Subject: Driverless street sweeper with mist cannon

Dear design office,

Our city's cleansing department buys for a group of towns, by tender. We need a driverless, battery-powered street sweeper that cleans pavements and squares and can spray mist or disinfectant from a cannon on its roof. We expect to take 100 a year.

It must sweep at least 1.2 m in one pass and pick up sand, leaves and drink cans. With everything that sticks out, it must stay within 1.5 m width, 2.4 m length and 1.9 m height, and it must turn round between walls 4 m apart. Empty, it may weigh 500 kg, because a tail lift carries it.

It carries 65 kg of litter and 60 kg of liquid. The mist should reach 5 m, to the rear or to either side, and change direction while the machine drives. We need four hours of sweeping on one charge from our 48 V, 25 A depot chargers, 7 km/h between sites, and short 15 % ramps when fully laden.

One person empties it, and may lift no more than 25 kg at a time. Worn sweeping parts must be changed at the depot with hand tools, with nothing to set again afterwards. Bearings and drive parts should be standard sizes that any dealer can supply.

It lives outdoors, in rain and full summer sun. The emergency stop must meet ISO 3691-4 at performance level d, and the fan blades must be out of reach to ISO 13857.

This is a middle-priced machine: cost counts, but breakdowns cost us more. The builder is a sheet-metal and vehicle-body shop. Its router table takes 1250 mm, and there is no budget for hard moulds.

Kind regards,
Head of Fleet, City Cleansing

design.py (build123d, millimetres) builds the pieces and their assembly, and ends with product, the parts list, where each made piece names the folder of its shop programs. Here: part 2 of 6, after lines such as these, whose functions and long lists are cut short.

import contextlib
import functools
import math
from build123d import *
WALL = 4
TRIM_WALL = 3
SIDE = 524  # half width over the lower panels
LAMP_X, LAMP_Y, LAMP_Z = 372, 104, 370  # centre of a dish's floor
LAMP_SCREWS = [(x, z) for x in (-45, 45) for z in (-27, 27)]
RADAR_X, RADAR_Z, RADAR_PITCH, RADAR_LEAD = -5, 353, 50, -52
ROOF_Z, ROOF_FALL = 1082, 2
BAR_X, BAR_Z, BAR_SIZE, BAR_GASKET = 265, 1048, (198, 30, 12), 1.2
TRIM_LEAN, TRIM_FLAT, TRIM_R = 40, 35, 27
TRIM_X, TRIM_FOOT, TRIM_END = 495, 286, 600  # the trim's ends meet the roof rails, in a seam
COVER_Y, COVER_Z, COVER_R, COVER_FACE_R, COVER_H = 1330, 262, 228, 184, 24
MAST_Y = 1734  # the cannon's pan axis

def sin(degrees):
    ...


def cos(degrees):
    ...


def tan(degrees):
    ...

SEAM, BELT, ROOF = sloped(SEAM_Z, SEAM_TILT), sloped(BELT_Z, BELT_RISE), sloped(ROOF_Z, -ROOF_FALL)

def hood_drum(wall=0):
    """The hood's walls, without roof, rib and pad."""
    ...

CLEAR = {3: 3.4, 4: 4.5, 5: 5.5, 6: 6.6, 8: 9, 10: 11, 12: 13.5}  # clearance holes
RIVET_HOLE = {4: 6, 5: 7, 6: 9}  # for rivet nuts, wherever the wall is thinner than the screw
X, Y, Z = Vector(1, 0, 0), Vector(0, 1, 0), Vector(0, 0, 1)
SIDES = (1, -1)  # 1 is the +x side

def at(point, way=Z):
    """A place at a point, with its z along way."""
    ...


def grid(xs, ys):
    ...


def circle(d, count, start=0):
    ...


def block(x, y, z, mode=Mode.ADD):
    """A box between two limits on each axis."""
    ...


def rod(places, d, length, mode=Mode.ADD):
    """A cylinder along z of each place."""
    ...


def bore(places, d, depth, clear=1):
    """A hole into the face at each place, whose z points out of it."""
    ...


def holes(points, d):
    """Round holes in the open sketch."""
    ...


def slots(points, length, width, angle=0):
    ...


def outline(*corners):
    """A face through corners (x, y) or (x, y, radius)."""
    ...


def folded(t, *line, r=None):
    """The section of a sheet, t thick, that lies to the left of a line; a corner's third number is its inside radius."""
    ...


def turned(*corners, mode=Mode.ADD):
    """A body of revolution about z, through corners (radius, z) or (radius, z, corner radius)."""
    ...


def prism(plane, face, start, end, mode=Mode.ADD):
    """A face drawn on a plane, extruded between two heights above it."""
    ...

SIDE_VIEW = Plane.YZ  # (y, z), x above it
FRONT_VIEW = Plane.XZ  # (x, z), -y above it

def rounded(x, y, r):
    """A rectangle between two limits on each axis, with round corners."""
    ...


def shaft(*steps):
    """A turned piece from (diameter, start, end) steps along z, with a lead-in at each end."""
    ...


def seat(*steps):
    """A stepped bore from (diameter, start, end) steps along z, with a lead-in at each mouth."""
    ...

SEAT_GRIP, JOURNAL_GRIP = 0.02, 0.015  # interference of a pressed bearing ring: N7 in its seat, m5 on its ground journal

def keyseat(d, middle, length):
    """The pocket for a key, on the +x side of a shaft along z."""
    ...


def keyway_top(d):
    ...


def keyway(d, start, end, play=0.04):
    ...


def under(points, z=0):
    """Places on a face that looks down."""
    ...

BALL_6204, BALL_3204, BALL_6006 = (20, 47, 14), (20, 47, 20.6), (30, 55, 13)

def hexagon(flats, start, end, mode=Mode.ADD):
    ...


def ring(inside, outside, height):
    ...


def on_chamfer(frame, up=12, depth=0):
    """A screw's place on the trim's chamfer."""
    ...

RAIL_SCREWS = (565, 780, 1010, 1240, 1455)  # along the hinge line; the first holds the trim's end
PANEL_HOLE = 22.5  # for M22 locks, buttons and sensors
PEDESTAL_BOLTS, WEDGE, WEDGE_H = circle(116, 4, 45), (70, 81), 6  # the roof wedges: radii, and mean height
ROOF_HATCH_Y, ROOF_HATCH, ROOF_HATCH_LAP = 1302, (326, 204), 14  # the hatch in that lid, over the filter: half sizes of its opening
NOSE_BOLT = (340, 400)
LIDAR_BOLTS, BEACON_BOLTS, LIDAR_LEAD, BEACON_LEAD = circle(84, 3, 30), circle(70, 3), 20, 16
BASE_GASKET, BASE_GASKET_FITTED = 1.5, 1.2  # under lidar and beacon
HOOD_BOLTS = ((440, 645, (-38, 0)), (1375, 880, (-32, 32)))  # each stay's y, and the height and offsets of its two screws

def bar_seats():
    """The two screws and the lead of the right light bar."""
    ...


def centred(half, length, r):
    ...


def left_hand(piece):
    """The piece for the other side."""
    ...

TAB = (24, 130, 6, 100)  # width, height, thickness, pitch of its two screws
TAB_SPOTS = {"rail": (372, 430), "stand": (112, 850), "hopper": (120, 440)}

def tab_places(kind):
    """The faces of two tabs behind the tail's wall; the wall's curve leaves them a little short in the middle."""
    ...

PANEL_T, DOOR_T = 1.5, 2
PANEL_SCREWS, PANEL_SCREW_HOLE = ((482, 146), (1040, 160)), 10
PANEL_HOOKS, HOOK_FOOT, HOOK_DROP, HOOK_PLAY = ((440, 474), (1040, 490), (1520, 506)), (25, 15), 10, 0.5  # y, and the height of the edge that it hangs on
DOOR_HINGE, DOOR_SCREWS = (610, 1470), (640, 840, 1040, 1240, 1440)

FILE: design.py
@functools.cache
def chevrons(first, count):
    """Arrows that point outward on the left light bar, on the strip that carries them."""
    xs = [BAR_X - BAR_SIZE[0] / 2 + 19 + 13.4 * k + 6 * (k > 7) for k in range(first, first + count)]
    top = [p for x in xs for p in ((x, BAR_Z + 10), (x + 13.4, BAR_Z + 0.6))]
    with BuildPart() as arrows:
        prism(FRONT_VIEW, outline(*top, *((x, 2 * BAR_Z - z) for x, z in top[::-1])), -400, -100)
        add(hood_drum(-BAR_SIZE[2] - 1), mode=Mode.INTERSECT)
        add(hood_drum(-BAR_SIZE[2]), mode=Mode.SUBTRACT)
    return arrows.part


@functools.cache
def light_bar(back=BAR_GASKET, front=BAR_SIZE[2]):
    """The bar, or the gasket under it: what lies between two heights over the hood."""
    length, height, depth = BAR_SIZE
    with BuildPart() as bar:
        prism(FRONT_VIEW, outline(*((BAR_X + x * length / 2, BAR_Z + z * height / 2, 4) for x, z in ((-1, -1), (1, -1), (1, 1), (-1, 1)))), -400, -100)
        add(hood_drum(-front), mode=Mode.INTERSECT)
        add(hood_drum(-back), mode=Mode.SUBTRACT)
        bore([p * Pos(0, 0, depth) for p in bar_seats()[:2]], CLEAR[4], depth + 1, 2)
        bore([p * Pos(0, 0, depth) for p in bar_seats()[:2]], 8.2, 3, 2)
        if not back:
            bore([bar_seats()[2] * Pos(0, 0, front)], 10, front + 1)
    return bar.part


def make_light_bar_left():
    return light_bar()


def make_light_bar_right():
    return left_hand(light_bar())


def make_bar_gasket_left():
    return light_bar(0, BAR_GASKET)


def make_bar_gasket_right():
    return left_hand(light_bar(0, BAR_GASKET))


def make_white_arrows_left():
    return chevrons(0, 8)


def make_white_arrows_right():
    return left_hand(chevrons(0, 8))


def make_amber_arrows_left():
    return chevrons(8, 3)


def make_amber_arrows_right():
    return left_hand(chevrons(8, 3))


def make_radar():
    with BuildPart() as radar:
        with BuildSketch():
            RectangleRounded(73, 54, 4)
        extrude(amount=19)
        fillet(radar.edges().group_by(Axis.Z)[-1], 2)
        prism(Plane.XY, outline((-62, -15, 4), (-48, -15), (-42, -20), (-30, -20), (-30, 17), (-62, 17, 4)), 4, 27)  # its plug
        bore([at((s * RADAR_PITCH / 2, 0, 0), -Z) for s in SIDES], 5, 12)
    return radar.part


def make_lidar():
    with BuildPart() as lidar:
        turned((0, 0), (54.5, 0), (54.5, 56), (0, 56))
        bore([at((x, y, 0), -Z) for x, y in LIDAR_BOLTS], 5, 12)
    return lidar.part


def make_lidar_cap():
    with BuildPart() as cap:
        turned((0, 56), (54.5, 56), (54.5, 78, 3), (0, 81))
    return cap.part


def make_lidar_gasket():
    return plate(Face(Wire.make_circle(54.5)), BASE_GASKET, (LIDAR_BOLTS, CLEAR[5]), ([(0, 0)], LIDAR_LEAD))


def make_beacon_gasket():
    return plate(Face(Wire.make_circle(47)), BASE_GASKET, (BEACON_BOLTS, CLEAR[5]), ([(0, 0)], BEACON_LEAD))


def make_beacon():
    with BuildPart() as beacon:
        turned((0, 0), (47, 0), (44, 56), (41, 58), (39, 124, 34), (0, 124))
        bore([at((x, y, 0), -Z) for x, y in BEACON_BOLTS], 5, 12)
    return beacon.part


# ---------------------------------------------------------------- chassis: one weldment
BEAM, POST, CANT_TUBE = (40, 60, 3), (30, 30, 3), (30, 30, 4)  # tube sections: width, height, wall
TUBE_R = 5
STAY_T, SEAT_T, STAND_T = 6, 12, 8  # plates as thick as the screws that are tapped into them
RAIL_X, RAIL_Z = 365, 430
INNER, OUTER, UNDERSIDE, TOPSIDE = RAIL_X - 20, RAIL_X + 20, RAIL_Z - 30, RAIL_Z + 30
RAIL_START = LAMP_Y + WALL + 5
CROSS_Y, OUTRIGGER_Y = (145, 440), (1040, 1375)
BAY = INNER - 3  # half width between the side plates
PANEL_IN = SIDE - PANEL_T
POST_X, CANT = 471, (500, 1500, -36)  # the cant rail's ends along the hinge line, and its middle under it
POST_LEAN = 11
MID_STAY_Z, REAR_STAY = 135, (PANEL_HOOKS[2][0], TOPSIDE + POST[1] / 2)
DECK_Z, DECK_Y = 603, (745, 1750)
AXLE_Y, AXLE_Z, SEAT_Z = COVER_Y, 175, 215
STEER_T = 12  # the plate that carries the kingpin's housing
KING_Y, STEER_Z, SERVO_X = 260, TOPSIDE + STEER_T, 165
SWING, ROLLER = (545, 200), (245, -60)  # the roller's pivot in (y, z), and the roller from there
ARM_PIVOT, ARM_X = (519, 250), 443
ARM_STOP, ARM_SOLE = 14.5, (80, 30)  # how far the side brush's arm can rise, and where it then lands ahead of its pivot
LIFT_PIN, ROLLER_PIN = (369, 478), (455, 376)  # upper pins of the actuators
ROLLER_LIFT_X = -364
TUNNEL_Y, FLAP_Z, SKIRT_Z = (600, 950), 70, 55
INLET_Z, FRONT_FLAP_Z = 110, 125  # cans and bottles pass under the tunnel's front wall
THROW_Z, THROW_LEAN, THROW_R = 200, 30, 160  # where that wall begins to lean back, and the curve that turns the litter level
SLIDE, SLIDE_Y, SLIDE_Z, SLIDE_STROKE = (19, 76, 760), 965, 345, 970  # the hopper's slides: thickness, height, length; the stroke brings the first row of bins clear of the tail
SLIDE_SCREWS, RUNNER_SCREWS = (35, 205, 590, 685), (60, 380, 700)  # along a slide
SLIDE_SHIM = 3  # slotted shims under each screw, 0 to 6 mm, take up the welded bay's width and any taper in it
TRAY, TRAY_Y, TRAY_Z = (64, 860, 24), 1200, 573  # the cable trays: width, length, height
BEAM_Y, BEAM_Z, CLIP_X = (1120, 1700), 232, (-240, -60, 120)  # the two beams and their underside; the traction cable's clips under the first
NOSE_PLUG = (-138, 260)
FLAP_PITCH, SIDE_FLAP, ROLLER_Y = (-280, -140, 0, 140, 280), (-155, -65, 65, 155), SWING[0] + ROLLER[0]
CHAMBER_Y, FLAP_FOOT, FLAP_TOP = sum(TUNNEL_Y) / 2, 8, FLAP_Z + 13
ROLLER_DOOR_KNOBS, ROLLER_DOOR_T = ((612, 102), (960, 106), (ROLLER_Y, 308)), 2
HOPPER_PIN, HOPPER_SWITCH = (1340, 540), (985, 520)
HOPPER_SWITCH_IN = 8  # the drawer's guard switch stands so far into the bay, between two nuts that set it 6 mm from its tag
FILTER_Y, FILTER_BOX, FILTER_FLANGE = ROOF_HATCH_Y, (288, 194, 760), 320  # half width, half length and top of the box; half width over its flanges
FILTER, FILTER_RIM, LID_KNOBS = (FILTER_BOX[0] - 5, FILTER_BOX[1] - 5), 24, grid((-307, 307), (-120, 120))
TANK_Y, TANK_RODS, TANK_PORT = 925, grid((-270, 270), (-160, 160)), (60, 30)
CRADLE, CRADLE_T = (335, 147, 60), 3  # half width and half length inside, and height: 8 mm all round the tank, for pads and its 1 % scatter
BATTERY_Y, BATTERY_BOLTS, BRIDGE_BOLTS = 603, grid((-243, 243), (-95, 95)), grid((-318, 318), (-100, 100))
KING_BOLTS, SERVO_BOLTS, COVER_BOLTS = circle(90, 4, 45), grid((-28, 28), (-85, 85)), ((-96, 0), (40, -92), (40, 92))
STOP_R, STOP_ANGLE, STOP_POST_H = 66, 83, 20
DRIVER_SPOTS, DRIVER_HOLES = [(-95, 412), (45, 412), (185, 412)], ((-54, 0), (54, 0))
PUMP, PUMP_BOLTS = (235, 1650), grid((-36, 36), (-30, 30))
VALVE, VALVE_BOLTS = (-215, 1588), ((0, -30), (0, 30))
STAND_X, STAND_Z = 110, ROOF_Z - MAST_Y * tan(ROOF_FALL) - WALL - WEDGE_H
STAND_FOOT = 30  # height of the legs' feet, under the hose from pump to valve
STAND_DRIVER, PAN_BOLTS = (1690, 720), ((0, -57), (0, 57))


def tube(size, length, *ends):
    """A length of rectangular tube along z; ends are planes that cut it, their z pointing into what stays."""
    with BuildPart() as piece:
        with BuildSketch(Plane.XY.offset(-60 if ends else 0)):
            RectangleRounded(*size[:2], TUBE_R)
            RectangleRounded(size[0] - 2 * size[2], size[1] - 2 * size[2], TUBE_R - size[2], mode=Mode.SUBTRACT)
        extrude(amount=length + (120 if ends else 0))
        for end in ends:
            split(bisect_by=end)
    return piece.part


def plate(face, t, *drilled):
    """A flat piece from an outline; drilled are (points, diameter)."""
    with BuildPart() as piece:
        with BuildSketch():
            add(face)
            for points, d in drilled:
                holes(points, d)
        extrude(amount=t)
    return piece.part


def moved(points, x=0, y=0):
    return [(a + x, b + y) for a, b in points]


def tab_back(kind, side=0):
    return Plane(tab_places(kind)[side] * Pos(0, 0, -TAB[2]))


def behind_tab(kind, x, z):
    """The y at which the back of the left tab lies."""
    back = tab_back(kind)
    return back.origin.Y - ((x - back.origin.X) * back.z_dir.X + (z - back.origin.Z) * back.z_dir.Z) / back.z_dir.Y


def rail_place(s):
    return at((s * RAIL_X, RAIL_START, RAIL_Z), Y)


def rail(s):
    end = rail_place(s).inverse() * tab_back("rail", s < 0).location
    return tube(BEAM, end.position.Z, Plane.XY, -Plane(end))


def make_rail_left():
    return rail(1)


def make_rail_right():
    return rail(-1)


def make_cross_tube():
    return tube(BEAM, 2 * INNER)


def make_rear_beam():
    with BuildPart() as beam:
        add(tube(BEAM, 2 * BAY))
        bore([at((0, -BEAM[1] / 2, BAY + x), -Y) for x in CLIP_X], RIVET_HOLE[6], 5)
    return beam.part


def make_front_outrigger():
    return tube(BEAM, PANEL_IN - STAY_T - OUTER)


def make_outrigger():
    return tube(BEAM, PANEL_IN - POST[0] - OUTER)


def make_axle_post():
    return tube(BEAM, UNDERSIDE - SEAT_Z - SEAT_T)


def make_axle_seat():
    return plate(rounded((-20, 32), (-66, 66), 8), SEAT_T, (((7, -48), (7, 48)), 12))


def post_place(x, y, lean):
    return Pos(x, y, TOPSIDE) * Rot(-lean, 0, 0)


def post(y, lean):
    back = post_place(0, y, lean).inverse()
    top = Plane(back * BELT.offset(CANT[2] - 15).location)
    return tube(POST, 480, Plane(back * Pos(0, 0, TOPSIDE)), -top)


def make_front_post():
    return post(CROSS_Y[1], POST_LEAN)


def make_rear_post():
    return post(OUTRIGGER_Y[1], 0)


def make_cant_rail():
    with BuildPart() as piece:
        add(tube(CANT_TUBE, CANT[1] - CANT[0]))
        bore([at((15, 0, y - CANT[0]), X) for y in DOOR_SCREWS], 4, 6)
    return piece.part


def make_trim_carrier():
    """Stands on the cant rail; its leaning flange takes the trim's screws. In the hinge line's frame, about its middle."""
    frame = Plane((TRIM_X, 0, 5), (-1, 0, 0), Y)
    slope = lambda up: (TRIM_X - up * sin(TRIM_LEAN) - TRIM_WALL * cos(TRIM_LEAN), 5 + up * cos(TRIM_LEAN) - TRIM_WALL * sin(TRIM_LEAN))
    knee = (TRIM_X - TRIM_WALL * cos(TRIM_LEAN) - POST_X - 15) / sin(TRIM_LEAN)
    with BuildPart() as carrier:
        prism(FRONT_VIEW, folded(3, (POST_X + 15, CANT[2] + 14.6), slope(knee), slope(33)), -470, 470)
        bore([Pos(0, y - RAIL_SCREWS[2]) * on_chamfer(frame, 22, TRIM_WALL) for y in RAIL_SCREWS], RIVET_HOLE[5], 4)
    return carrier.part


def make_mid_stay():
    with BuildPart() as stay:
        add(tube(POST, PANEL_HOOKS[1][1] - MID_STAY_Z))
        bore([at((15, 0, PANEL_SCREWS[1][1] - MID_STAY_Z), X)], RIVET_HOLE[6], 5)
    return stay.part


def make_rear_stay():
    return tube(POST, PANEL_IN - STAY_T - INNER)


def make_stay_cap():
    return plate(rounded((-17, 17), (-15, PANEL_HOOKS[2][1] - REAR_STAY[1]), 3), STAY_T)


def make_striker():
    """In (y, z), from its post: the lock's cam goes behind it; its finger carries the buffer that the panel shuts on, and the guard switch."""
    y, z = SWITCH_SPOT
    face = outline((0, 18), (-25, 12, 4), (-25, -22, 3), (y + 4, -22, 4), (y - 17, z + 14, 10), (y - 17, z - 17, 12), (y + 17, z - 17, 10), (0, -40))
    return plate(face, STRIKER_T, ([SWITCH_SPOT], PANEL_HOLE))


def make_front_stay():
    """In (y, z): carries the side panel and the nose's rear edge, and clears the nuts of the hatch's hinges."""
    (y, z), back, top = NOSE_BOLT, CROSS_Y[1] + BEAM[0] / 2, PANEL_HOOKS[0][1]
    face = outline((416, 125, 8), (500, 125, 8), (500, 168, 8), (back, 205, 10), (back, top, 4), (402, top, 10), (385, z + 12, 10), (y - 10, z + 12, 8), (y - 10, z - 12, 8), (416, z - 30, 15))
    return plate(face, STAY_T, (PANEL_SCREWS[:1], 6), ([NOSE_BOLT], 5))


def hood_stay(y, z, offsets):
    high = (z - TOPSIDE - (WALL + STAY_T) * sin(1)) / cos(1)
    face = outline((-15, 0), (15, 0), (15, high - 60), (max(offsets) + 15, high - 14), (max(offsets) + 15, high + 14, 6), (min(offsets) - 15, high + 14, 6), (min(offsets) - 15, high - 14, 6), (-15, high - 60, 10))
    return plate(face, STAY_T, ([(d, high) for d in offsets], 6))


def make_front_hood_stay():
    return hood_stay(*HOOD_BOLTS[0])


def make_rear_hood_stay():
    return hood_stay(*HOOD_BOLTS[1])


def make_nose_plate():
    return plate(rounded((-56, 56), (-38, 96), 10), 5, (LAMP_SCREWS, 4), ([(0, 0)], 12))


def make_tail_tab():
    return plate(rounded((-TAB[0] / 2, TAB[0] / 2), (-TAB[1] / 2, TAB[1] / 2), 6), TAB[2], (((0, -TAB[3] / 2), (0, TAB[3] / 2)), 6))


def make_fascia_tab():
    return make_tail_tab()


SWING_R, SWING_ANGLE = math.hypot(*ROLLER), math.degrees(math.atan2(ROLLER[1], ROLLER[0]))
BLOCK_BOLTS = circle(58, 3)


def roller_way():
    """In the open sketch: the slot for the roller's bearing, and the holes for the side flap."""
    y, z = SWING
    SlotArc(Edge.make_three_point_arc(*((y + SWING_R * cos(SWING_ANGLE + a), z + SWING_R * sin(SWING_ANGLE + a)) for a in (-7, 5, 17))), 66, mode=Mode.SUBTRACT)
    holes([(CHAMBER_Y + v, FLAP_Z) for v in SIDE_FLAP], CLEAR[5])


def side_plate():
    """In (y, z): wall of the roller tunnel and of the hopper's bay."""
    y, z = SWING
    add(outline((y - 42, z - 42, 40), (TUNNEL_Y[0] - 4, z - 60, 20), (TUNNEL_Y[0] - 4, SKIRT_Z, 8), (980, SKIRT_Z, 8), (1060, SEAT_Z + 10, 40), (1725, SEAT_Z + 10, 10), (1725, DECK_Z - 3),
                (DECK_Y[0], DECK_Z - 3), (DECK_Y[0], TOPSIDE), (610, TOPSIDE), (610, z + 42, 20), (y - 42, z + 42, 40)))
    holes([SWING], 36)
    holes(moved(BLOCK_BOLTS, *SWING), CLEAR[5])
    holes([(SLIDE_Y + v, SLIDE_Z) for v in SLIDE_SCREWS], CLEAR[6])
    for start in (1010, 1360):
        add(rounded((start, start + 310), (485, 570), 25), mode=Mode.SUBTRACT)


def make_side_plate_left():
    with BuildPart() as side:
        with BuildSketch():
            side_plate()
            roller_way()
            holes([HOPPER_PIN], 12.5)
            holes([HOPPER_SWITCH], PANEL_HOLE)
        extrude(amount=3)
    return side.part


def make_side_plate_right():
    """The roller leaves through this arch: two screws free the side panel, one knob the idler arm with its hub, and three the door with its flap."""
    with BuildPart() as side:
        with BuildSketch():
            side_plate()
            add(rounded((ROLLER_Y - 145, ROLLER_Y + 145), (-100, 290), 120), mode=Mode.SUBTRACT)
            add(rounded((TUNNEL_Y[0] - 10, TUNNEL_Y[1] + 1), (0, FLAP_TOP + 2), 0), mode=Mode.SUBTRACT)
            holes(ROLLER_DOOR_KNOBS, RIVET_HOLE[6])
        extrude(amount=3)
    return side.part


def make_roller_door():
    """Notched round the lift lever, so that it comes straight off."""
    front, notch_y, rear = TUNNEL_Y[0] - 4, 635, 976
    with BuildPart() as door:
        with BuildSketch():
            add(outline((front, SKIRT_Z, 8), (rear, SKIRT_Z, 8), (rear, 122, 8), (946, 150, 8), (946, 250, 40), (860, 324, 40), (720, 324, 40), (notch_y, 250, 40), (notch_y, 118, 6), (front, 118, 8)))
            roller_way()
            holes(ROLLER_DOOR_KNOBS, CLEAR[6])
        extrude(amount=ROLLER_DOOR_T)
    return door.part


def make_pin_boss():
    return plate(centred(15, 15, 4), 12, ([(0, 0)], 12))


def make_tunnel_hood():
    """The roller throws the litter up this wall; the curve lays it level, and it flies through the mouth into the bins."""
    wall, ceiling = TUNNEL_Y[0] + 2, DECK_Z - 5
    line = (wall, INLET_Z), (wall, THROW_Z), (wall + (ceiling - THROW_Z) * tan(THROW_LEAN), ceiling, THROW_R), (TUNNEL_Y[1] - 2, ceiling)
    with BuildPart() as hood:
        prism(SIDE_VIEW, folded(2, *line), -BAY, BAY)
        bore([at((x, TUNNEL_Y[0], FRONT_FLAP_Z), -Y) for x in FLAP_PITCH], CLEAR[5], 3)
    return hood.part


MOUTH_X, MOUTH_Z = 302, 506  # half width and sill: the mouth lies above the bins, and is open up to the deck


def hopper_mouth():
    return rounded((-MOUTH_X, MOUTH_X), (MOUTH_Z, DECK_Z + 20), 10)


def make_tunnel_back():
    with BuildPart() as back:
        with BuildSketch():
            add(rounded((-BAY, BAY), (SKIRT_Z, DECK_Z - 3), 0))
            add(hopper_mouth(), mode=Mode.SUBTRACT)
            holes([(x, FLAP_Z) for x in FLAP_PITCH], CLEAR[5])
        extrude(amount=2)
    return back.part


DECK_BOLTS = {6: moved(TANK_RODS, 0, TANK_Y), 5: moved(PUMP_BOLTS, *PUMP) + moved(VALVE_BOLTS, *VALVE)}


def make_deck():
    """Its rear edge is folded up, to carry the cannon's stand across the hopper's bay."""
    with BuildPart() as deck:
        prism(SIDE_VIEW, folded(3, (DECK_Y[0], 0), (DECK_Y[1], 0), (DECK_Y[1], 43)), -INNER - 5, INNER + 5)
        prism(Plane.XY, Pos(0, FILTER_Y) * centred(*(half - FILTER_RIM - 2 for half in FILTER), 20), -1, 4, Mode.SUBTRACT)
        for d, points in DECK_BOLTS.items():
            bore([(x, y, 3) for x, y in points], RIVET_HOLE[d], 4)
    return deck.part


def make_cable_tray():
    """Lies along y, outward of x = 0. The leads are tied down through its slots; the ties are not drawn"""
    width, length, height = TRAY
    with BuildPart() as tray:
        prism(FRONT_VIEW, folded(1, (0, height), (0, 0), (width, 0), (width, height)), -length / 2, length / 2)
        for x, y in grid((8, width / 2, width - 8), range(-400, 401, 200)):
            prism(Plane.XY, Pos(x, y) * centred(1.5, 4, 1.5), -1, 2, Mode.SUBTRACT)
        for s in SIDES:  # a way out for the traction cable
            prism(SIDE_VIEW, Pos(s * (TRAY_Y - BEAM_Y[0] + 30), 6) * rounded((-45, 45), (0, height + 10), 10), width - 2, width + 1, Mode.SUBTRACT)
    return tray.part


def make_tank_stop():
    """In (y, z): a side of the tank's cradle, with a way down for the tank's fitting."""
    (_, length, height), (y, z) = CRADLE, TANK_PORT
    return plate(outline((-length, 0), (length, 0), (length, height), (y + 20, height, 6), (y + 20, z - 18, 12), (y - 20, z - 18, 12), (y - 20, height, 6), (-length, height)), CRADLE_T)


def make_tank_wall():
    """In (x, z): front and back of the cradle. They take the full tank's 1.3 kN at 2 g; the tie rods only hold it down."""
    half = CRADLE[0] + CRADLE_T
    return plate(rounded((-half, half), (0, CRADLE[2]), 0), CRADLE_T)


def make_steering_plate():
    face = outline((-165, CROSS_Y[0] - 10, 10), (255, CROSS_Y[0] - 10, 10), (255, CROSS_Y[1] + 14, 10), (-165, CROSS_Y[1] + 14, 10))
    return plate(face, STEER_T, ([(0, KING_Y)], 70.5), (moved(KING_BOLTS, 0, KING_Y), CLEAR[8]), (moved(SERVO_BOLTS, SERVO_X, KING_Y), 8),
                 (moved(COVER_BOLTS, 0, KING_Y), 5), ([p for spot in DRIVER_SPOTS for p in moved(DRIVER_HOLES, *spot)], 4),
                 (moved([(y, x) for x, y in DRIVER_HOLES], *NOSE_PLUG), 4))


def make_stop_post():
    with BuildPart() as piece:
        rod([Pos()], 16, STOP_POST_H)
    return piece.part


def make_battery_tray():
    with BuildPart() as tray:
        prism(SIDE_VIEW, folded(3, (-138, 28), (-138, 0), (138, 0), (138, 28)), -RAIL_X, RAIL_X)
        bore([(x, y, 3) for x, y in BATTERY_BOLTS + BRIDGE_BOLTS], RIVET_HOLE[6], 4)
    return tray.part


def make_arm_hanger():
    """Its sole stops the arm's floor just past full lift, however the brush is thrown up."""
    y, z = ARM_PIVOT
    front, rear = (CROSS_Y[1] + s * BEAM[0] / 2 for s in (-1, 1))
    sole = lambda ahead: (Pos(y, z) * Rot(0, 0, BRUSH_TILT - ARM_STOP) * Pos(-ahead, ARM_FLOOR + 4)).position
    toe, heel = (tuple(sole(ahead))[:2] for ahead in ARM_SOLE)
    face = outline((front, UNDERSIDE), (front, TOPSIDE - 6), (front - 18, TOPSIDE - 6, 10), (front - 18, UNDERSIDE - 8, 30), (y - 60, z + 55, 40), toe + (5,), heel, (y + 36, z - 22, 20), (rear, UNDERSIDE))
    return plate(face, 6, ([ARM_PIVOT], 16))


def make_lift_lug():
    y, z = LIFT_PIN
    back = CROSS_Y[1] - BEAM[0] / 2
    return plate(outline((back, UNDERSIDE + 6), (back, z + 14, 10), (y - 14, z + 14, 13), (y - 14, z - 14, 13), (y + 26, z - 14, 6), (y + 26, UNDERSIDE + 20, 10)), 4, ([LIFT_PIN], 8.2))


def make_roller_lug():
    y, z = ROLLER_PIN
    return plate(outline((y - 25, UNDERSIDE), (y - 12, z - 13, 10), (y + 12, z - 13, 10), (y + 25, UNDERSIDE)), 4, ([ROLLER_PIN], 8.2))


def make_filter_wall():
    """In (x, z): front and rear wall of the filter box."""
    half, _, top = FILTER_BOX
    return plate(rounded((-half - 6, half + 6), (DECK_Z, top), 0), 3)


def make_filter_side():
    """With a flange for the lid's knobs."""
    half, length, top = FILTER_BOX
    with BuildPart() as side:
        prism(FRONT_VIEW, folded(3, (half + 3, DECK_Z), (half + 3, top - 3), (FILTER_FLANGE, top - 3)), -length, length)
        bore([(x, y, top) for x, y in LID_KNOBS if x > 0], RIVET_HOLE[6], 4)
    return side.part


def make_stand_leg():
    """In (y, z): carries the cannon, and reaches back to the tail's upper tab. Its foot spans the deck from the filter box's wall to the folded edge."""
    z, top = TAB_SPOTS["stand"][1], STAND_Z - STAND_T
    toe, instep = FILTER_Y + FILTER_BOX[1] + 3, DECK_Z + STAND_FOOT
    back = lambda h: (behind_tab("stand", STAND_X + 4, h), h)
    face = outline((1622, instep, 30), (toe, instep), (toe, DECK_Z + 5), (toe + 5, DECK_Z), (DECK_Y[1] - 8, DECK_Z), (DECK_Y[1] - 3, DECK_Z + 5), (DECK_Y[1] - 3, DECK_Z + 45, 10),
                   (DECK_Y[1] + 20, z - 90, 40), back(z - 35), back(z + 35), (1795, z + 70, 30), (1795, top), (1650, top))
    return plate(face, 4, ([(STAND_DRIVER[0], STAND_DRIVER[1] + d) for d, _ in DRIVER_HOLES], 4), ([(1715, 880)], 70))


def make_stand_top():
    face = outline((-STAND_X - 10, -88, 8), (STAND_X + 10, -88, 8), (STAND_X + 10, 62, 8), (45, 84, 30), (-45, 84, 30), (-STAND_X - 10, 62, 8))
    return plate(face, STAND_T, ([(0, 0)], 40), (PEDESTAL_BOLTS, 8), (PAN_BOLTS, 6))


# ---------------------------------------------------------------- traction
TYRE_X, WHEEL_BOLTS = 465, circle(100, 4, 45)
HUB_FACE = 455
DRIVE_MOTOR = (130, 5)  # behind and above the axle


def make_transaxle():
    """About the middle of the axle: differential, tubes, pads, motor, brake and encoder."""
    y, z = DRIVE_MOTOR
    with BuildPart() as case:
        rod([at((-398, 0, 0), X)], 56, 796)
        rod([at((-55, 0, 0), X)], 176, 110)
        prism(SIDE_VIEW, outline((0, -80), (y + 70, z - 66, 66), (y + 70, z + 66, 66), (0, 80)), -10, 55)
        for d, start, length in ((130, 55, 200), (104, 255, 50), (60, 305, 22)):
            rod([at((start, y, z), X)], d, length)
        for s in SIDES:
            block((s * 350, s * 396), (-64, 64), (20, SEAT_Z - AXLE_Z))
            bore([(s * (RAIL_X + 7), dy, SEAT_Z - AXLE_Z) for dy in (-48, 48)], CLEAR[12], 21)
            bore([at((s * 398, 0, 0), (s, 0, 0))], 30.1, 380)
    return case.part


def make_half_shaft():
    """z runs outward from the middle of the axle."""
    with BuildPart() as half:
        shaft((30, 18.2, 398.2), (44, 398.2, HUB_FACE - 15), (128, HUB_FACE - 15, HUB_FACE), (59.8, HUB_FACE, HUB_FACE + 8))
        bore([(x, y, HUB_FACE) for x, y in WHEEL_BOLTS], 12, 16)
    return half.part


def make_rear_rim():
    with BuildPart() as rim:
        turned((30, -10), (100, -10), (118, -22), (118, -46), (126, -46), (126, 46), (118, 46), (118, -12), (102, -4), (30, -4))
        bore([(x, y, -4) for x, y in WHEEL_BOLTS], CLEAR[12], 7)
    return rim.part


def tyre(inside, outside, half):
    with BuildPart() as piece:
        grooves = [p for z in (-0.4 * half, 0.4 * half) for p in ((outside, z - 3), (outside - 5, z - 2), (outside - 5, z + 2), (outside, z + 3))]
        turned((inside, -half), (outside, -half, 16), *grooves, (outside, half, 16), (inside, half))
    return piece.part


def make_rear_tyre():
    return tyre(126, AXLE_Z, 50)


# ---------------------------------------------------------------- steering
FRONT_R, FORK_GAP, CROWN_Z = 150, 48, 323
FORK_BOLTS = circle(64, 4, 45)
HOUSING_Z, CHAIN_Z = (345, 474), 504
BIG_SPROCKET, SMALL_SPROCKET = (26, 55), (13, 27.5)  # 08B chain: teeth, and radius over them
SERVO_Z, SERVO_FACE = 531, circle(70, 4, 45)
KING_TOP, STOP_DOWELS = 519, ((0, -19), (0, 19))
STOP_DOWEL_HOLE = 6.2  # in the sprocket: the dowels only drive the stop arm, and the play takes up the scatter of their distance


def make_front_tyre():
    return tyre(110, FRONT_R, 40)


def make_front_rim():
    with BuildPart() as rim:
        turned((0, -45), (34, -45), (36, -7, 5), (102, -7, 5), (103, -38), (110, -38), (110, 38), (103, 38), (102, 7, 5), (36, 7, 5), (34, 45), (0, 45))
        seat((47 - SEAT_GRIP, -45, -31), (41, -31, 31), (47 - SEAT_GRIP, 31, 45))
    return rim.part


def make_front_axle():
    """A little shorter than the fork is wide, so that its bolts clamp the spacers and the inner rings."""
    half = FORK_GAP - 0.3
    with BuildPart() as axle:
        shaft((20, -half, -31), (26, -31, 31), (20, 31, half))
        bore([(0, 0, half), at((0, 0, -half), -Z)], 12, 30)
    return axle.part


def make_axle_spacer():
    return ring(20.2, 27, 3)


def make_fork_crown():
    return plate(rounded((-FORK_GAP - 16, FORK_GAP + 16), (-52, 52), 8), 10, ([(0, 0)], 20.3), (FORK_BOLTS, CLEAR[8]))


def make_fork_leg():
    top = CROWN_Z - 10 - FRONT_R
    return plate(outline((-46, top), (-23, -26, 22), (23, -26, 22), (46, top)), 8, ([(0, 0)], 12.5))


def make_kingpin():
    low, high = HOUSING_Z
    with BuildPart() as pin:
        shaft((20, CROWN_Z - 6, CROWN_Z), (88, CROWN_Z, CROWN_Z + 14), (40, CROWN_Z + 14, low + 7), (30 + JOURNAL_GRIP, low + 7, low + 24), (30, low + 27, high + 10), (25, high + 10, KING_TOP))
        bore([(x, y, CROWN_Z + 14) for x, y in FORK_BOLTS], 8, 15)
        bore([(0, 0, KING_TOP)], 8, 22)
        keyseat(25, 501, 28)
    return pin.part


def make_kingpin_housing():
    low, high = HOUSING_Z
    with BuildPart() as housing:
        shaft((70, low, TOPSIDE - 14), (108, TOPSIDE - 14, TOPSIDE), (70, TOPSIDE, high))
        seat((55 - SEAT_GRIP, low, low + 24), (48, low + 24, high - 17), (55 - SEAT_GRIP, high - 17, high))
        bore([(x, y, TOPSIDE) for x, y in KING_BOLTS], 8, 15)
    return housing.part


def make_stop_arm():
    """Points forward. Two dowels tie it to the sprocket; its notch only clears the key."""
    with BuildPart() as arm:
        with BuildSketch():
            Circle(28)
            add(outline((-24, 0), (-10, 12 - STOP_R, 20), (-10, -STOP_R - 10, 6), (10, -STOP_R - 10, 6), (10, 12 - STOP_R, 20), (24, 0)))
            holes(STOP_DOWELS, 6)
            holes([(0, 0)], 25.2)
            add(rounded((0, keyway_top(25)), (-4.1, 4.1), 0), mode=Mode.SUBTRACT)
        extrude(amount=6)
    return arm.part

def sprocket(teeth, tip, d, hub, low, high):
    with BuildPart() as wheel:
        with BuildSketch(Plane.XY.offset(-3.5)):
            add(outline(*(p for k in range(teeth) for p in ((r * cos(360 * (k + f) / teeth), r * sin(360 * (k + f) / teeth))
                                                            for r, f in ((tip, -0.08), (tip, 0.08), (tip - 6.5, 0.33), (tip - 6.5, 0.67))))))
        extrude(amount=7)
        shaft((hub, low, high))
        bore([(0, 0, high)], d + 0.02, high - low + 1)
        keyway(d, low, high)
    return wheel.part


def make_kingpin_sprocket():
    with BuildPart() as wheel:
        add(sprocket(*BIG_SPROCKET, 25, 50, -14, 16))
        bore(under(STOP_DOWELS, -14), STOP_DOWEL_HOLE, 12)
    return wheel.part


def make_servo_sprocket():
    return sprocket(*SMALL_SPROCKET, 20, 36, -8, 16)


def round_two(big, small, apart):
    """The face inside a belt that runs round two radii; the big one at the origin, the small one on +x."""
    a = math.degrees(math.acos((big - small) / apart))
    ends = [(big * cos(a), s * big * sin(a)) for s in SIDES] + [(apart + small * cos(a), s * small * sin(a)) for s in SIDES]
    return Face(Wire([Edge.make_three_point_arc(ends[0], (-big, 0), ends[1]), Edge.make_line(ends[1], ends[3]),
                      Edge.make_three_point_arc(ends[3], (apart + small, 0), ends[2]), Edge.make_line(ends[2], ends[0])]))


def make_chain():
    """A closed band: the link plates flank the teeth; its rollers are not drawn"""
    big, small = BIG_SPROCKET[1], SMALL_SPROCKET[1]
    with BuildPart() as chain:
        prism(Plane.XY, round_two(big + 3, small + 3, SERVO_X), -7, 7)
        prism(Plane.XY, round_two(big - 8, small - 8, SERVO_X), -8, 8, Mode.SUBTRACT)
        prism(Plane.XY, round_two(big, small, SERVO_X), -3.9, 3.9, Mode.SUBTRACT)
    return chain.part


def make_servo_stand():
    top = SERVO_Z - STEER_Z
    with BuildPart() as stand:
        prism(SIDE_VIEW, folded(4, (-103, 0), (-58, 0), (-58, top - 4), (58, top - 4), (58, 0), (103, 0)), -50, 50)
        prism(FRONT_VIEW, folded(4, (40, top - 4), (54, top - 4), (54, 6)), -48, 48)  # keeps fingers off the chain
        bore([(0, 0, top)], 50.4, 5)
        bore([(x, y, top) for x, y in SERVO_FACE], CLEAR[6], 5)
        for x, y in SERVO_BOLTS:  # slots, to tension the chain
            prism(Plane.XY, rounded((x - 9, x + 9), (y - 4.5, y + 4.5), 4.5), -1, 5, Mode.SUBTRACT)
    return stand.part


def motor_case(steps, face_holes, thread, shaft_d, square=0):
    """A motor standing on its face at z = 0, shaft down; steps are (diameter, start, end)."""
    with BuildPart() as case:
        shaft(*steps)
        if square:
            prism(Plane.XY, rounded((-square / 2, square / 2), (-square / 2, square / 2), 8), 0, steps[1][2])
        bore(under(face_holes), thread, 14, 0)
        bore(under([(0, 0)], steps[0][1]), shaft_d + 5.1, 50)
    return case.part


def motor_shaft(d, face, shoulder, end, key, thread):
    """The keyed shaft of such a motor; key is (middle, length)."""
    with BuildPart() as output:
        shaft((d, end, shoulder), (d + 5, shoulder, face + 49.9))
        keyseat(d, *key)
        bore(under([(0, 0)], end), thread, 2.5 * thread)
    return output.part


def make_steering_servo():
    return motor_case(((50, -3, 0), (90, 0, 105), (64, 105, 195), (56, 195, 230)), SERVO_FACE, 6, 20)


def make_steering_servo_shaft():
    return motor_shaft(20, -3, -11, -34, (-22, 20), 8)


ENCODER_Z, ENCODER_HOLES = 533, ((0, -22), (0, 22))


def make_steering_cover():
    """Guards chain and stop arm up to the servo's stand, and carries the encoder over the kingpin."""
    top, wall = ENCODER_Z - STEER_Z, 3
    plan = lambda r, end: outline((end, 24 - r), (end, r - 24), (20, r, 60), (-r, r, r - 1), (-r, -r, r - 1), (20, -r, 60))
    with BuildPart() as cover:
        prism(Plane.XY, plan(86, 108), 0, top)
        for x, y in COVER_BOLTS:
            prism(Plane.XY, Rot(0, 0, math.degrees(math.atan2(y, x))) * rounded((60, math.hypot(x, y) + 9), (-9, 9), 8), 0, 5)
        prism(Plane.XY, plan(86 - wall, 109), -1, top - wall, Mode.SUBTRACT)
        bore([(x, y, 5) for x, y in COVER_BOLTS], CLEAR[5], 6, 0)
        bore([(0, 0, top)], 24, 4)
        bore([(x, y, top) for x, y in ENCODER_HOLES], CLEAR[4], 4)
    return cover.part


def unit(size, points, d, foot=4, fins=0, r=4):
    """A boxed unit on a foot plate that takes its screws."""
    length, width, height = size
    reach = [max(half, max(abs(p[k]) for p in points) + 6) for k, half in enumerate((length / 2, width / 2))]
    with BuildPart() as box:
        prism(Plane.XY, rounded((-reach[0], reach[0]), (-reach[1], reach[1]), 3), 0, foot)
        prism(Plane.XY, rounded((-length / 2, length / 2), (-width / 2, width / 2), r), foot, height)
        for k in range(fins):
            y = width * ((k + 1) / (fins + 1) - 0.5)
            block((-length, length), (y - 2, y + 2), (height - 7, height), Mode.SUBTRACT)
        bore([(x, y, foot) for x, y in points], CLEAR[d], foot + 1, 0)
    return box.part


def make_steering_encoder():
    return unit((32, 30, 22), ENCODER_HOLES, 4, r=12)


def make_magnet_screw():
    with BuildPart() as screw:
        turned((0, -18), (4, -18), (4, 0), (0, 0))
        hexagon(13, 0, 8)
    return screw.part


def make_end_washer():
    return ring(8.5, 32, 3)


# ---------------------------------------------------------------- side brushes, about the arm's pivot
BRUSH_REACH, BRUSH_TILT = 300, 2
BRUSH_R, DISC_R, BRISTLE_DROP = 222, 113, 140  # tips, disc, and the tips under the disc's top
ARM_FLOOR, DISC_TOP, ARM_HALF = -34.5, -91.5, 45
# The brush rides on a plate that swivels under the arm: at a kerb or post it gives way 53 mm inward, and a spring draws it out again
SWIVEL_Y, GUIDE_Y, SWIVEL_ANGLE, SWIVEL_T = -45, -200, 12, 6
SWIVEL_SLEEVE, SWIVEL_HOLE, THRUST_T = 13.9, 14.2, 1.5
BRUSH_FACE = ARM_FLOOR - THRUST_T
ANCHOR_X, ANCHOR_Y, ANCHOR_D, SPRING_Z = (26, -92), -233, 8, -13  # outward of the arm's middle: the spring's post on the arm, and on the plate
SPRING_WIRE, SPRING_D, SPRING_COILS, SPRING_FREE, SPRING_FITTED = 2.2, 20, 24, 86, ANCHOR_X[0] - ANCHOR_X[1] - ANCHOR_D
HUB_BOLT_Z = 30  # the cross bolt through hub and shaft, over the disc
GEARBOX_BOLTS, DISC_BOLTS = grid((-28, 28), (-28, 28)), circle(58, 3, 30)
ARM_PIN = (-150, 32)  # the actuator's pin on the arm


def make_brush_arm():
    floor, end = ARM_FLOOR + 4, GUIDE_Y + 15
    with BuildPart() as arm:
        prism(FRONT_VIEW, folded(4, (-ARM_HALF, 16), (-ARM_HALF, ARM_FLOOR), (ARM_HALF, ARM_FLOOR), (ARM_HALF, 16)), -22, -end)
        prism(SIDE_VIEW, rounded((end, 22), (-60, 16), 12), -60, 60, Mode.INTERSECT)
        prism(Plane.XY, rounded((-35, 35), (ANCHOR_Y - 10, end + 10), 8), ARM_FLOOR, floor)
        bore([at((60, 0, 0), X)], 12.2, 120)
        bore([(0, y, floor) for y in (SWIVEL_Y, GUIDE_Y)], CLEAR[8], 5)
        bore([(s * ANCHOR_X[0], ANCHOR_Y, floor) for s in SIDES], 5, 5)
    return arm.part


def make_swivel_plate():
    """Turned over for the right side. The ends of its slot are the swivel's stops."""
    ear, nose, reach = ANCHOR_X[1] - 10, -BRUSH_REACH - 44, SWIVEL_Y - GUIDE_Y
    with BuildPart() as swivel:
        with BuildSketch():
            add(outline((-22, SWIVEL_Y + 22, 18), (22, SWIVEL_Y + 22, 18), (52, GUIDE_Y + 10, 60), (44, nose, 8), (-44, nose, 8), (-44, ANCHOR_Y - 22, 10),
                        (ear, ANCHOR_Y - 10, 8), (ear, ANCHOR_Y + 10, 8), (-32, GUIDE_Y + 30, 30)))
            holes([(0, SWIVEL_Y)], SWIVEL_HOLE)
            SlotArc(Edge.make_three_point_arc(*((reach * sin(a), SWIVEL_Y - reach * cos(a)) for a in (0, SWIVEL_ANGLE / 2, SWIVEL_ANGLE))), SWIVEL_HOLE, mode=Mode.SUBTRACT)
            holes([(0, -BRUSH_REACH)], 40.4)
            holes(moved(GEARBOX_BOLTS, 0, -BRUSH_REACH), CLEAR[6])
            holes([(ANCHOR_X[1], ANCHOR_Y)], 5)
        extrude(amount=SWIVEL_T)
    return swivel.part


SWIVEL_STACK = SWIVEL_T + 2 * THRUST_T + 0.2


def make_swivel_sleeve():
    """The bolt clamps it under the arm, and leaves the plate free between two thrust washers."""
    with BuildPart() as sleeve:
        shaft((SWIVEL_SLEEVE, 0, SWIVEL_STACK))
        bore([(0, 0, SWIVEL_STACK)], 8.2, SWIVEL_STACK)
    return sleeve.part


def make_spring_anchor():
    """A post with two grooves for a spring's hook."""
    r = ANCHOR_D / 2
    grooves = [p for z in (SPRING_Z - ARM_FLOOR - 4, SPRING_Z - BRUSH_FACE) for p in ((r, z - 1.4), (r - 1.4, z), (r, z + 1.4))]
    with BuildPart() as anchor:
        turned((0, -4), (2.5, -4), (2.5, 0), (r, 0), *grooves, (r, 28), (0, 28))
        hexagon(ANCHOR_D, 0, 4)
    return anchor.part


def make_swivel_spring():
    """Pulls with 42 N as fitted, and 110 N when the brush has given way."""
    return ring(SPRING_D - 2 * SPRING_WIRE, SPRING_D, SPRING_FITTED)


def make_arm_lug():
    """The slot lets the brush ride up over a kerb while the actuator stands still."""
    y, z = ARM_PIN
    with BuildPart() as lug:
        with BuildSketch():
            add(outline((y - 25, ARM_FLOOR + 4), (y + 25, ARM_FLOOR + 4), (y + 13, z + 14, 12), (y - 13, z + 14, 12)))
            slots([(y, z - 10)], 28.2, 8.2, 90)
        extrude(amount=4)
    return lug.part


def make_arm_bush():
    with BuildPart() as bush:
        shaft((16.08, -6, 0), (24, 0, 2.7))
        seat((12.1, -6, 2.7))
    return bush.part


def clevis_pin(d, grip, groove, width, head):
    with BuildPart() as pin:
        shaft((d, -grip - width - 3, -grip - width), (groove, -grip - width, -grip), (d, -grip, 0), (head, 0, 3))
    return pin.part


def make_arm_pin():
    return clevis_pin(11.95, 2 * ARM_HALF + 0.3, 9, 1.15, 18)


def make_clevis_pin():
    return clevis_pin(7.95, 21.3, 6, 0.8, 13)


def make_brush_motor():
    """A flat motor on a planetary head: swung in and with the arm on its stop, it stays 19 mm under the rail."""
    return motor_case(((40, -3, 0), (70, 0, 56), (84, 56, 96)), GEARBOX_BOLTS, 6, 20, 76)


def make_brush_motor_shaft():
    with BuildPart() as output:
        add(motor_shaft(20, -3, -14, -68, (-40, 32), 8))
        bore([at((0, 11, DISC_TOP + HUB_BOLT_Z - BRUSH_FACE), Y)], CLEAR[6], 22)
    return output.part


def make_brush_hub():
    """z = 0 on the disc's top."""
    top = BRUSH_FACE - 14 - DISC_TOP
    with BuildPart() as hub:
        shaft((32, -14, -6), (74, -6, 0), (32, 0, top))
        seat((20.02, -14, top))
        keyway(20, -14, top)
        bore([(x, y, 0) for x, y in DISC_BOLTS], 6, 7)
        bore([at((0, 17, HUB_BOLT_Z), Y)], CLEAR[6], 34)
    return hub.part


def make_brush_disc():
    with BuildPart() as disc:
        turned((16.5, -13), (60, -13), (DISC_R - 26, -30), (DISC_R, -30), (DISC_R, -14, 7), (DISC_R - 25, -5, 60), (42, 0), (37.5, 0), (37.5, -6), (16.5, -6))
        bore([(x, y, -6) for x, y in DISC_BOLTS], CLEAR[6], 8)
    return disc.part


def make_bristles():
    """Two staggered rows of tufts, each a flat fan of filaments, on the ring that holds them in the disc."""
    count, foot, filament = 108, -31.5, 1.5
    with BuildPart() as tufts:
        turned((DISC_R - 26, foot), (DISC_R - 1, foot), (DISC_R - 1, -30), (DISC_R - 26, -30))
        for row, (root, tip) in enumerate(((DISC_R - 2, BRUSH_R), (DISC_R - 9, BRUSH_R - 14))):
            tuft = Solid.make_wedge(filament, BRISTLE_DROP + foot, 5, tip - root, -2, tip - root + filament, 7, Plane((root - filament, -2.5, foot), X, Y))
            add([Rot(0, 0, 360 * (k + row / 2) / count) * tuft for k in range(count)], clean=False)
    return tufts.part


def make_actuator():
    """From its rear pin at the origin, down z; the motor lies beside the tube, on +x."""
    with BuildPart() as case:
        prism(SIDE_VIEW, rounded((-10, 10), (-22, 10), 9), -6, 6)
        prism(Plane.XY, rounded((-19, 57), (-19, 19), 18), -52, -20)
        rod([Pos(0, 0, -52)], 32, -72)
        rod([Pos(38, 0, -52)], 36, -70)
        bore([at((7, 0, 0), X)], 8.05, 14)
        bore(under([(0, 0)], -124), 20.1, 100)
    return case.part


def make_actuator_rod():
    """From its eye at the origin, up z."""
    with BuildPart() as ram:
        prism(SIDE_VIEW, rounded((-8, 8), (-10, 44), 7), -6, 6)
        rod([Pos(0, 0, 36)], 20, 102)
        bore([at((7, 0, 0), X)], 8.05, 14)
    return ram.part


# ---------------------------------------------------------------- roller, about its pivot
ROLLER_R, ROLLER_HALF, ROLLER_PLAY = 140, 325, 2  # the core's end play takes up the frame's width
SWING_X, SWING_END, ARM_END_R = (349, 357), 382, 49
SWING_T = SWING_X[1] - SWING_X[0]
LAP, LAP_HALF, LAP_MIDDLE, LAP_PITCH, LAP_DOWEL, LAP_HOLE = (40, 80), 37, 60, 48, 8, 8.03  # where the idler arm lies on the lift lever, from the pivot
LAP_SLOT = 9  # the second dowel's slot points at the first dowel, and takes up the scatter of their distance
SWING_HUB, HUB_BLOCK, HUB_BORE, HUB_SLIT, HUB_SCREW_X = 20, ((-42, 24), (-22, 22)), 25.02, 2, -28
ROLLER_MOTOR, MOTOR_FACE, HOUSING_BOLTS = (-10, 125), circle(84, 4, 45), circle(78, 4, 45)
LEVER = ROLLER_PIN[0] - SWING[0]
BELT_X, PULLEYS = 383, ((80, 63.1), (20, 15.4))  # HTD 5M: teeth, and radius over them
BELT_SPAN = math.dist(ROLLER, ROLLER_MOTOR)
BELT_ANGLE = math.degrees(math.atan2(ROLLER_MOTOR[1] - ROLLER[1], ROLLER_MOTOR[0] - ROLLER[0]))
HUB_PIN, BEARING_X, HUB_SHOULDER = 312, 340, 26  # the shoulder bears on the inner ring only, clear of the seal
BEARING_END = BEARING_X + BALL_3204[2]
BELT_GUARD_H, SLEEVE_H = 45, 41
BELT_GUARD_BOLTS = [(ROLLER[0] + r * cos(BELT_ANGLE), ROLLER[1] + r * sin(BELT_ANGLE)) for r in (95, 235)]


def make_pivot_block():
    """z = 0 on the side plate's inner face; its nose passes the plate and bears the arm."""
    with BuildPart() as bearing:
        shaft((42, -22, -8), (74, -8, 0), (35.8, 0, 6.8))
        seat((25.15, -22, 6.8))
        bore([(x, y, 0) for x, y in BLOCK_BOLTS], CLEAR[5], 9, 0)
    return bearing.part


def make_swing_shaft():
    with BuildPart() as bar:
        rod([Pos(0, 0, -SWING_END)], 25, 2 * SWING_END)
    return bar.part


def make_swing_hub():
    """A slit clamp, welded to its arm along its back only. Each arm is pushed up to its pivot block and the roller set level;
    then the clamp is drawn tight, and a set screw locks it."""
    low, high = HUB_BLOCK[1]
    with BuildPart() as hub:
        prism(Plane.XY, rounded(*HUB_BLOCK, 5), 0, SWING_HUB)
        bore([(0, 0, SWING_HUB)], HUB_BORE, SWING_HUB)
        bore([at((HUB_SCREW_X, low, SWING_HUB / 2), -Y)], CLEAR[8], -low)
        bore([at((HUB_SCREW_X, high, SWING_HUB / 2), Y), at((0, low, SWING_HUB / 2), -Y)], 8, high)
        block((HUB_BLOCK[0][0], 0), (-HUB_SLIT / 2, HUB_SLIT / 2), (0, SWING_HUB), Mode.SUBTRACT)
    return hub.part


def roller_seat():
    holes([ROLLER], 60.3)
    holes(moved(HOUSING_BOLTS, *ROLLER), 6)


def along_arm(*points):
    """Points given along and across the line from the pivot to the roller; a third number is a corner's radius."""
    return [(u * cos(SWING_ANGLE) - v * sin(SWING_ANGLE), u * sin(SWING_ANGLE) + v * cos(SWING_ANGLE), *r) for u, v, *r in points]


LAP_KNOB, LAP_DOWELS = along_arm((LAP_MIDDLE, 0)), along_arm(*((LAP_MIDDLE, s * LAP_PITCH / 2) for s in SIDES))


def make_drive_arm():
    y, z = ROLLER_MOTOR
    with BuildPart() as arm:
        with BuildSketch():
            add(outline((-28, 8), (215, -24), (y + 55, z - 7, 20), (y + 55, z + 55, 45), (y - 55, z + 55, 45), (y - 55, z - 45, 30)))
            add(Rot(0, 0, SWING_ANGLE + 180) * Pos(-SWING_R, 0) * round_two(ARM_END_R, 30, SWING_R))
            holes([(0, 0)], 25.4)
            roller_seat()
            slots([ROLLER_MOTOR], 48, 40.4, BELT_ANGLE)  # the motor slides, to tension the belt
            slots(moved(MOTOR_FACE, y, z), 14, CLEAR[6], BELT_ANGLE)
            holes(BELT_GUARD_BOLTS, 6)
        extrude(amount=SWING_T)
    return arm.part


def make_lift_lever():
    """Stays clamped on the swing shaft, with the actuator; its two dowels give the idler arm its place again, so the roller stays level."""
    end = along_arm((LAP[0], -LAP_HALF, 20), (LAP[1], -LAP_HALF, 10), (LAP[1], LAP_HALF, 10), (LAP[0], LAP_HALF, 20))
    with BuildPart() as lever:
        with BuildSketch():
            add(outline((0, 29), (LEVER - 16, 27, 14), (LEVER - 16, -15, 14), (0, -29), *end))
            holes([(0, 0)], 25.4)
            slots([(LEVER, 6)], 20.2, 8.2, 90)  # the roller floats in this slot
            holes(LAP_KNOB, 6)
            holes(LAP_DOWELS, LAP_DOWEL)
        extrude(amount=SWING_T)
    return lever.part


def make_idler_arm():
    """Laps the lift lever, under one knob, and comes off with the idler hub and its bearing. A hole places it, and a slot keeps it from turning."""
    with BuildPart() as arm:
        with BuildSketch():
            add(outline(*along_arm((LAP[0], -LAP_HALF, 10), (SWING_R, -ARM_END_R), (SWING_R, ARM_END_R), (LAP[0], LAP_HALF, 10))))
            with Locations(ROLLER):
                Circle(ARM_END_R)
            roller_seat()
            holes(LAP_KNOB, CLEAR[6])
            holes(LAP_DOWELS[:1], LAP_HOLE)
            slots(LAP_DOWELS[1:], LAP_SLOT, LAP_HOLE, SWING_ANGLE + 90)
        extrude(amount=SWING_T)
    return arm.part


def make_roller_housing():
    """z = 0 on the arm's outer face; a 3204 lies against its lip, and its two rows hold the hub square against the belt's pull."""
    lip = BEARING_END - SWING_X[1]
    with BuildPart() as housing:
        shaft((60, -19, 0), (94, 0, 8))
        seat((47 - SEAT_GRIP, -19, lip), (41, lip, 8))
        bore([(x, y, 8) for x, y in HOUSING_BOLTS], CLEAR[6], 9)
    return housing.part


def roller_hub(shoulder, end):
    """z runs outward from the roller's middle; the collar keeps string out of the bearing."""
    with BuildPart() as hub:
        shaft((39.9, 295, ROLLER_HALF), (58, ROLLER_HALF, 336), (HUB_SHOULDER, 336, shoulder), (20, shoulder, end))
        bore([at((21, 0, HUB_PIN), X)], 8, 42)
        bore([(0, 0, end)], 8, 22)
        if end > BELT_X:
            keyseat(20, BELT_X - 1, 20)
    return hub.part


def make_drive_hub():
    return roller_hub(BEARING_X, BELT_X + 11.5)


def make_idler_hub():
    return roller_hub(BEARING_X + SWING_T, BEARING_END + SWING_T - 0.5)


def make_idler_washer():
    return ring(8.5, HUB_SHOULDER, 3)


def make_dowel(d, length):
    """ISO 2338"""
    with BuildPart() as pin:
        shaft((d, 0, length))
    return pin.part


def make_pulley_spacer():
    return ring(20.2, 27, BELT_X - 12 - BEARING_END)


def make_roller_core():
    with BuildPart() as core:
        shaft((80, ROLLER_PLAY - ROLLER_HALF, ROLLER_HALF - ROLLER_PLAY))
        seat((40.2, ROLLER_PLAY - ROLLER_HALF, ROLLER_HALF - ROLLER_PLAY))
        for s in SIDES:
            block((-30, 30), (-4.1, 4.1), (s * (HUB_PIN - 6), s * ROLLER_HALF), Mode.SUBTRACT)
    return core.part


def make_roller_bristles():
    """Eight rows, each a V whose ends lead, so that it draws the litter to the middle."""
    row = [(46, -4), (ROLLER_R - 0.2, -7), (ROLLER_R - 0.2, 7), (46, 4)]
    star = outline(*((x * cos(45 * k) - y * sin(45 * k), x * sin(45 * k) + y * cos(45 * k)) for k in range(8) for x, y in row))
    with BuildPart() as rows:
        add(Solid.make_loft([Pos(0, 0, z * (ROLLER_HALF - 3) / 4) * Rot(0, 0, -7 * abs(z)) * star.outer_wire() for z in range(-4, 5)], ruled=True))
        bore([(0, 0, ROLLER_HALF)], 80, 2 * ROLLER_HALF)
    return rows.part


def pulley(teeth, tip, d):
    with BuildPart() as wheel:
        with BuildSketch(Plane.XY.offset(-12)):
            add(outline(*(p for k in range(teeth) for p in ((r * cos(360 * (k + f) / teeth), r * sin(360 * (k + f) / teeth))
                                                            for r, f in ((tip, -0.2), (tip, 0.2), (tip - 2.1, 0.33), (tip - 2.1, 0.67))))))
        extrude(amount=24)
        for z in (-12, 10.5):
            rod([Pos(0, 0, z)], 2 * tip + 5, 1.5)
        if tip > 40:
            for s in SIDES:
                turned((20, 4 * s), (tip - 10, 4 * s), (tip - 10, 13 * s), (20, 13 * s), mode=Mode.SUBTRACT)
        bore([(0, 0, 12)], d + 0.02, 25)
        keyway(d, -12, 12)
    return wheel.part


def make_roller_pulley():
    return pulley(*PULLEYS[0], 20)


def make_motor_pulley():
    return pulley(*PULLEYS[1], 14)


def make_belt():
    (_, big), (_, small) = PULLEYS
    with BuildPart() as belt:
        prism(Plane.XY, round_two(big + 2, small + 2, BELT_SPAN), -10, 10)
        prism(Plane.XY, round_two(big, small, BELT_SPAN), -11, 11, Mode.SUBTRACT)
    return belt.part


def make_belt_guard():
    """About the roller's pivot; z = 0 on the drive arm's outer face."""
    along, wall = Pos(*ROLLER) * Rot(0, 0, BELT_ANGLE), 2.5
    with BuildPart() as guard:
        prism(Plane.XY, along * round_two(69 + wall, 24 + wall, BELT_SPAN), 0, BELT_GUARD_H)
        prism(Plane.XY, along * round_two(69, 24, BELT_SPAN), -1, BELT_GUARD_H - wall, Mode.SUBTRACT)
        rod([Pos(x, y) for x, y in BELT_GUARD_BOLTS], 24, BELT_GUARD_H)
        bore([(x, y, BELT_GUARD_H) for x, y in BELT_GUARD_BOLTS], 10.4, BELT_GUARD_H + 1)
        bore([(x, y, BELT_GUARD_H) for x, y in BELT_GUARD_BOLTS], 19, BELT_GUARD_H - SLEEVE_H)
        bore([(x, y, BELT_GUARD_H) for x, y in (ROLLER, ROLLER_MOTOR)], 20, wall + 1)  # for the heads of the shafts' end screws
    return guard.part


def make_guard_sleeve():
    """Takes the screw's pull off the belt guard's plastic."""
    return ring(7, 10, SLEEVE_H)


def make_roller_motor():
    return motor_case(((40, -3, 0), (110, 0, 175), (80, 175, 195)), MOTOR_FACE, 6, 14)


def make_roller_motor_shaft():
    return motor_shaft(14, -3, -22, -45.5, (-33, 18), 5)


def make_small_washer():
    return ring(5.3, 20, 2)


FLAP_HALF = BAY - 0.5


def flap_strip(length, points):
    return plate(rounded((-length / 2, length / 2), (-10, 10), 3), 2, ([(x, 0) for x in points], CLEAR[5]))


def make_front_flap():
    """Thin, and slit into fingers that light litter pushes aside."""
    foot = 15 - FRONT_FLAP_Z
    with BuildPart() as fingers:
        with BuildSketch():
            add(rounded((-FLAP_HALF, FLAP_HALF), (foot, FLAP_TOP - FLAP_Z), 3))
            slots([(x, foot) for x in range(-312, 313, 26)], 2 * (-foot - 20), 2, 90)
            holes([(x, 0) for x in FLAP_PITCH], CLEAR[5])
        extrude(amount=2)
    return fingers.part


def make_cross_flap():
    return plate(rounded((-FLAP_HALF, FLAP_HALF), (FLAP_FOOT - FLAP_Z, FLAP_TOP - FLAP_Z), 3), 4, ([(x, 0) for x in FLAP_PITCH], CLEAR[5]))
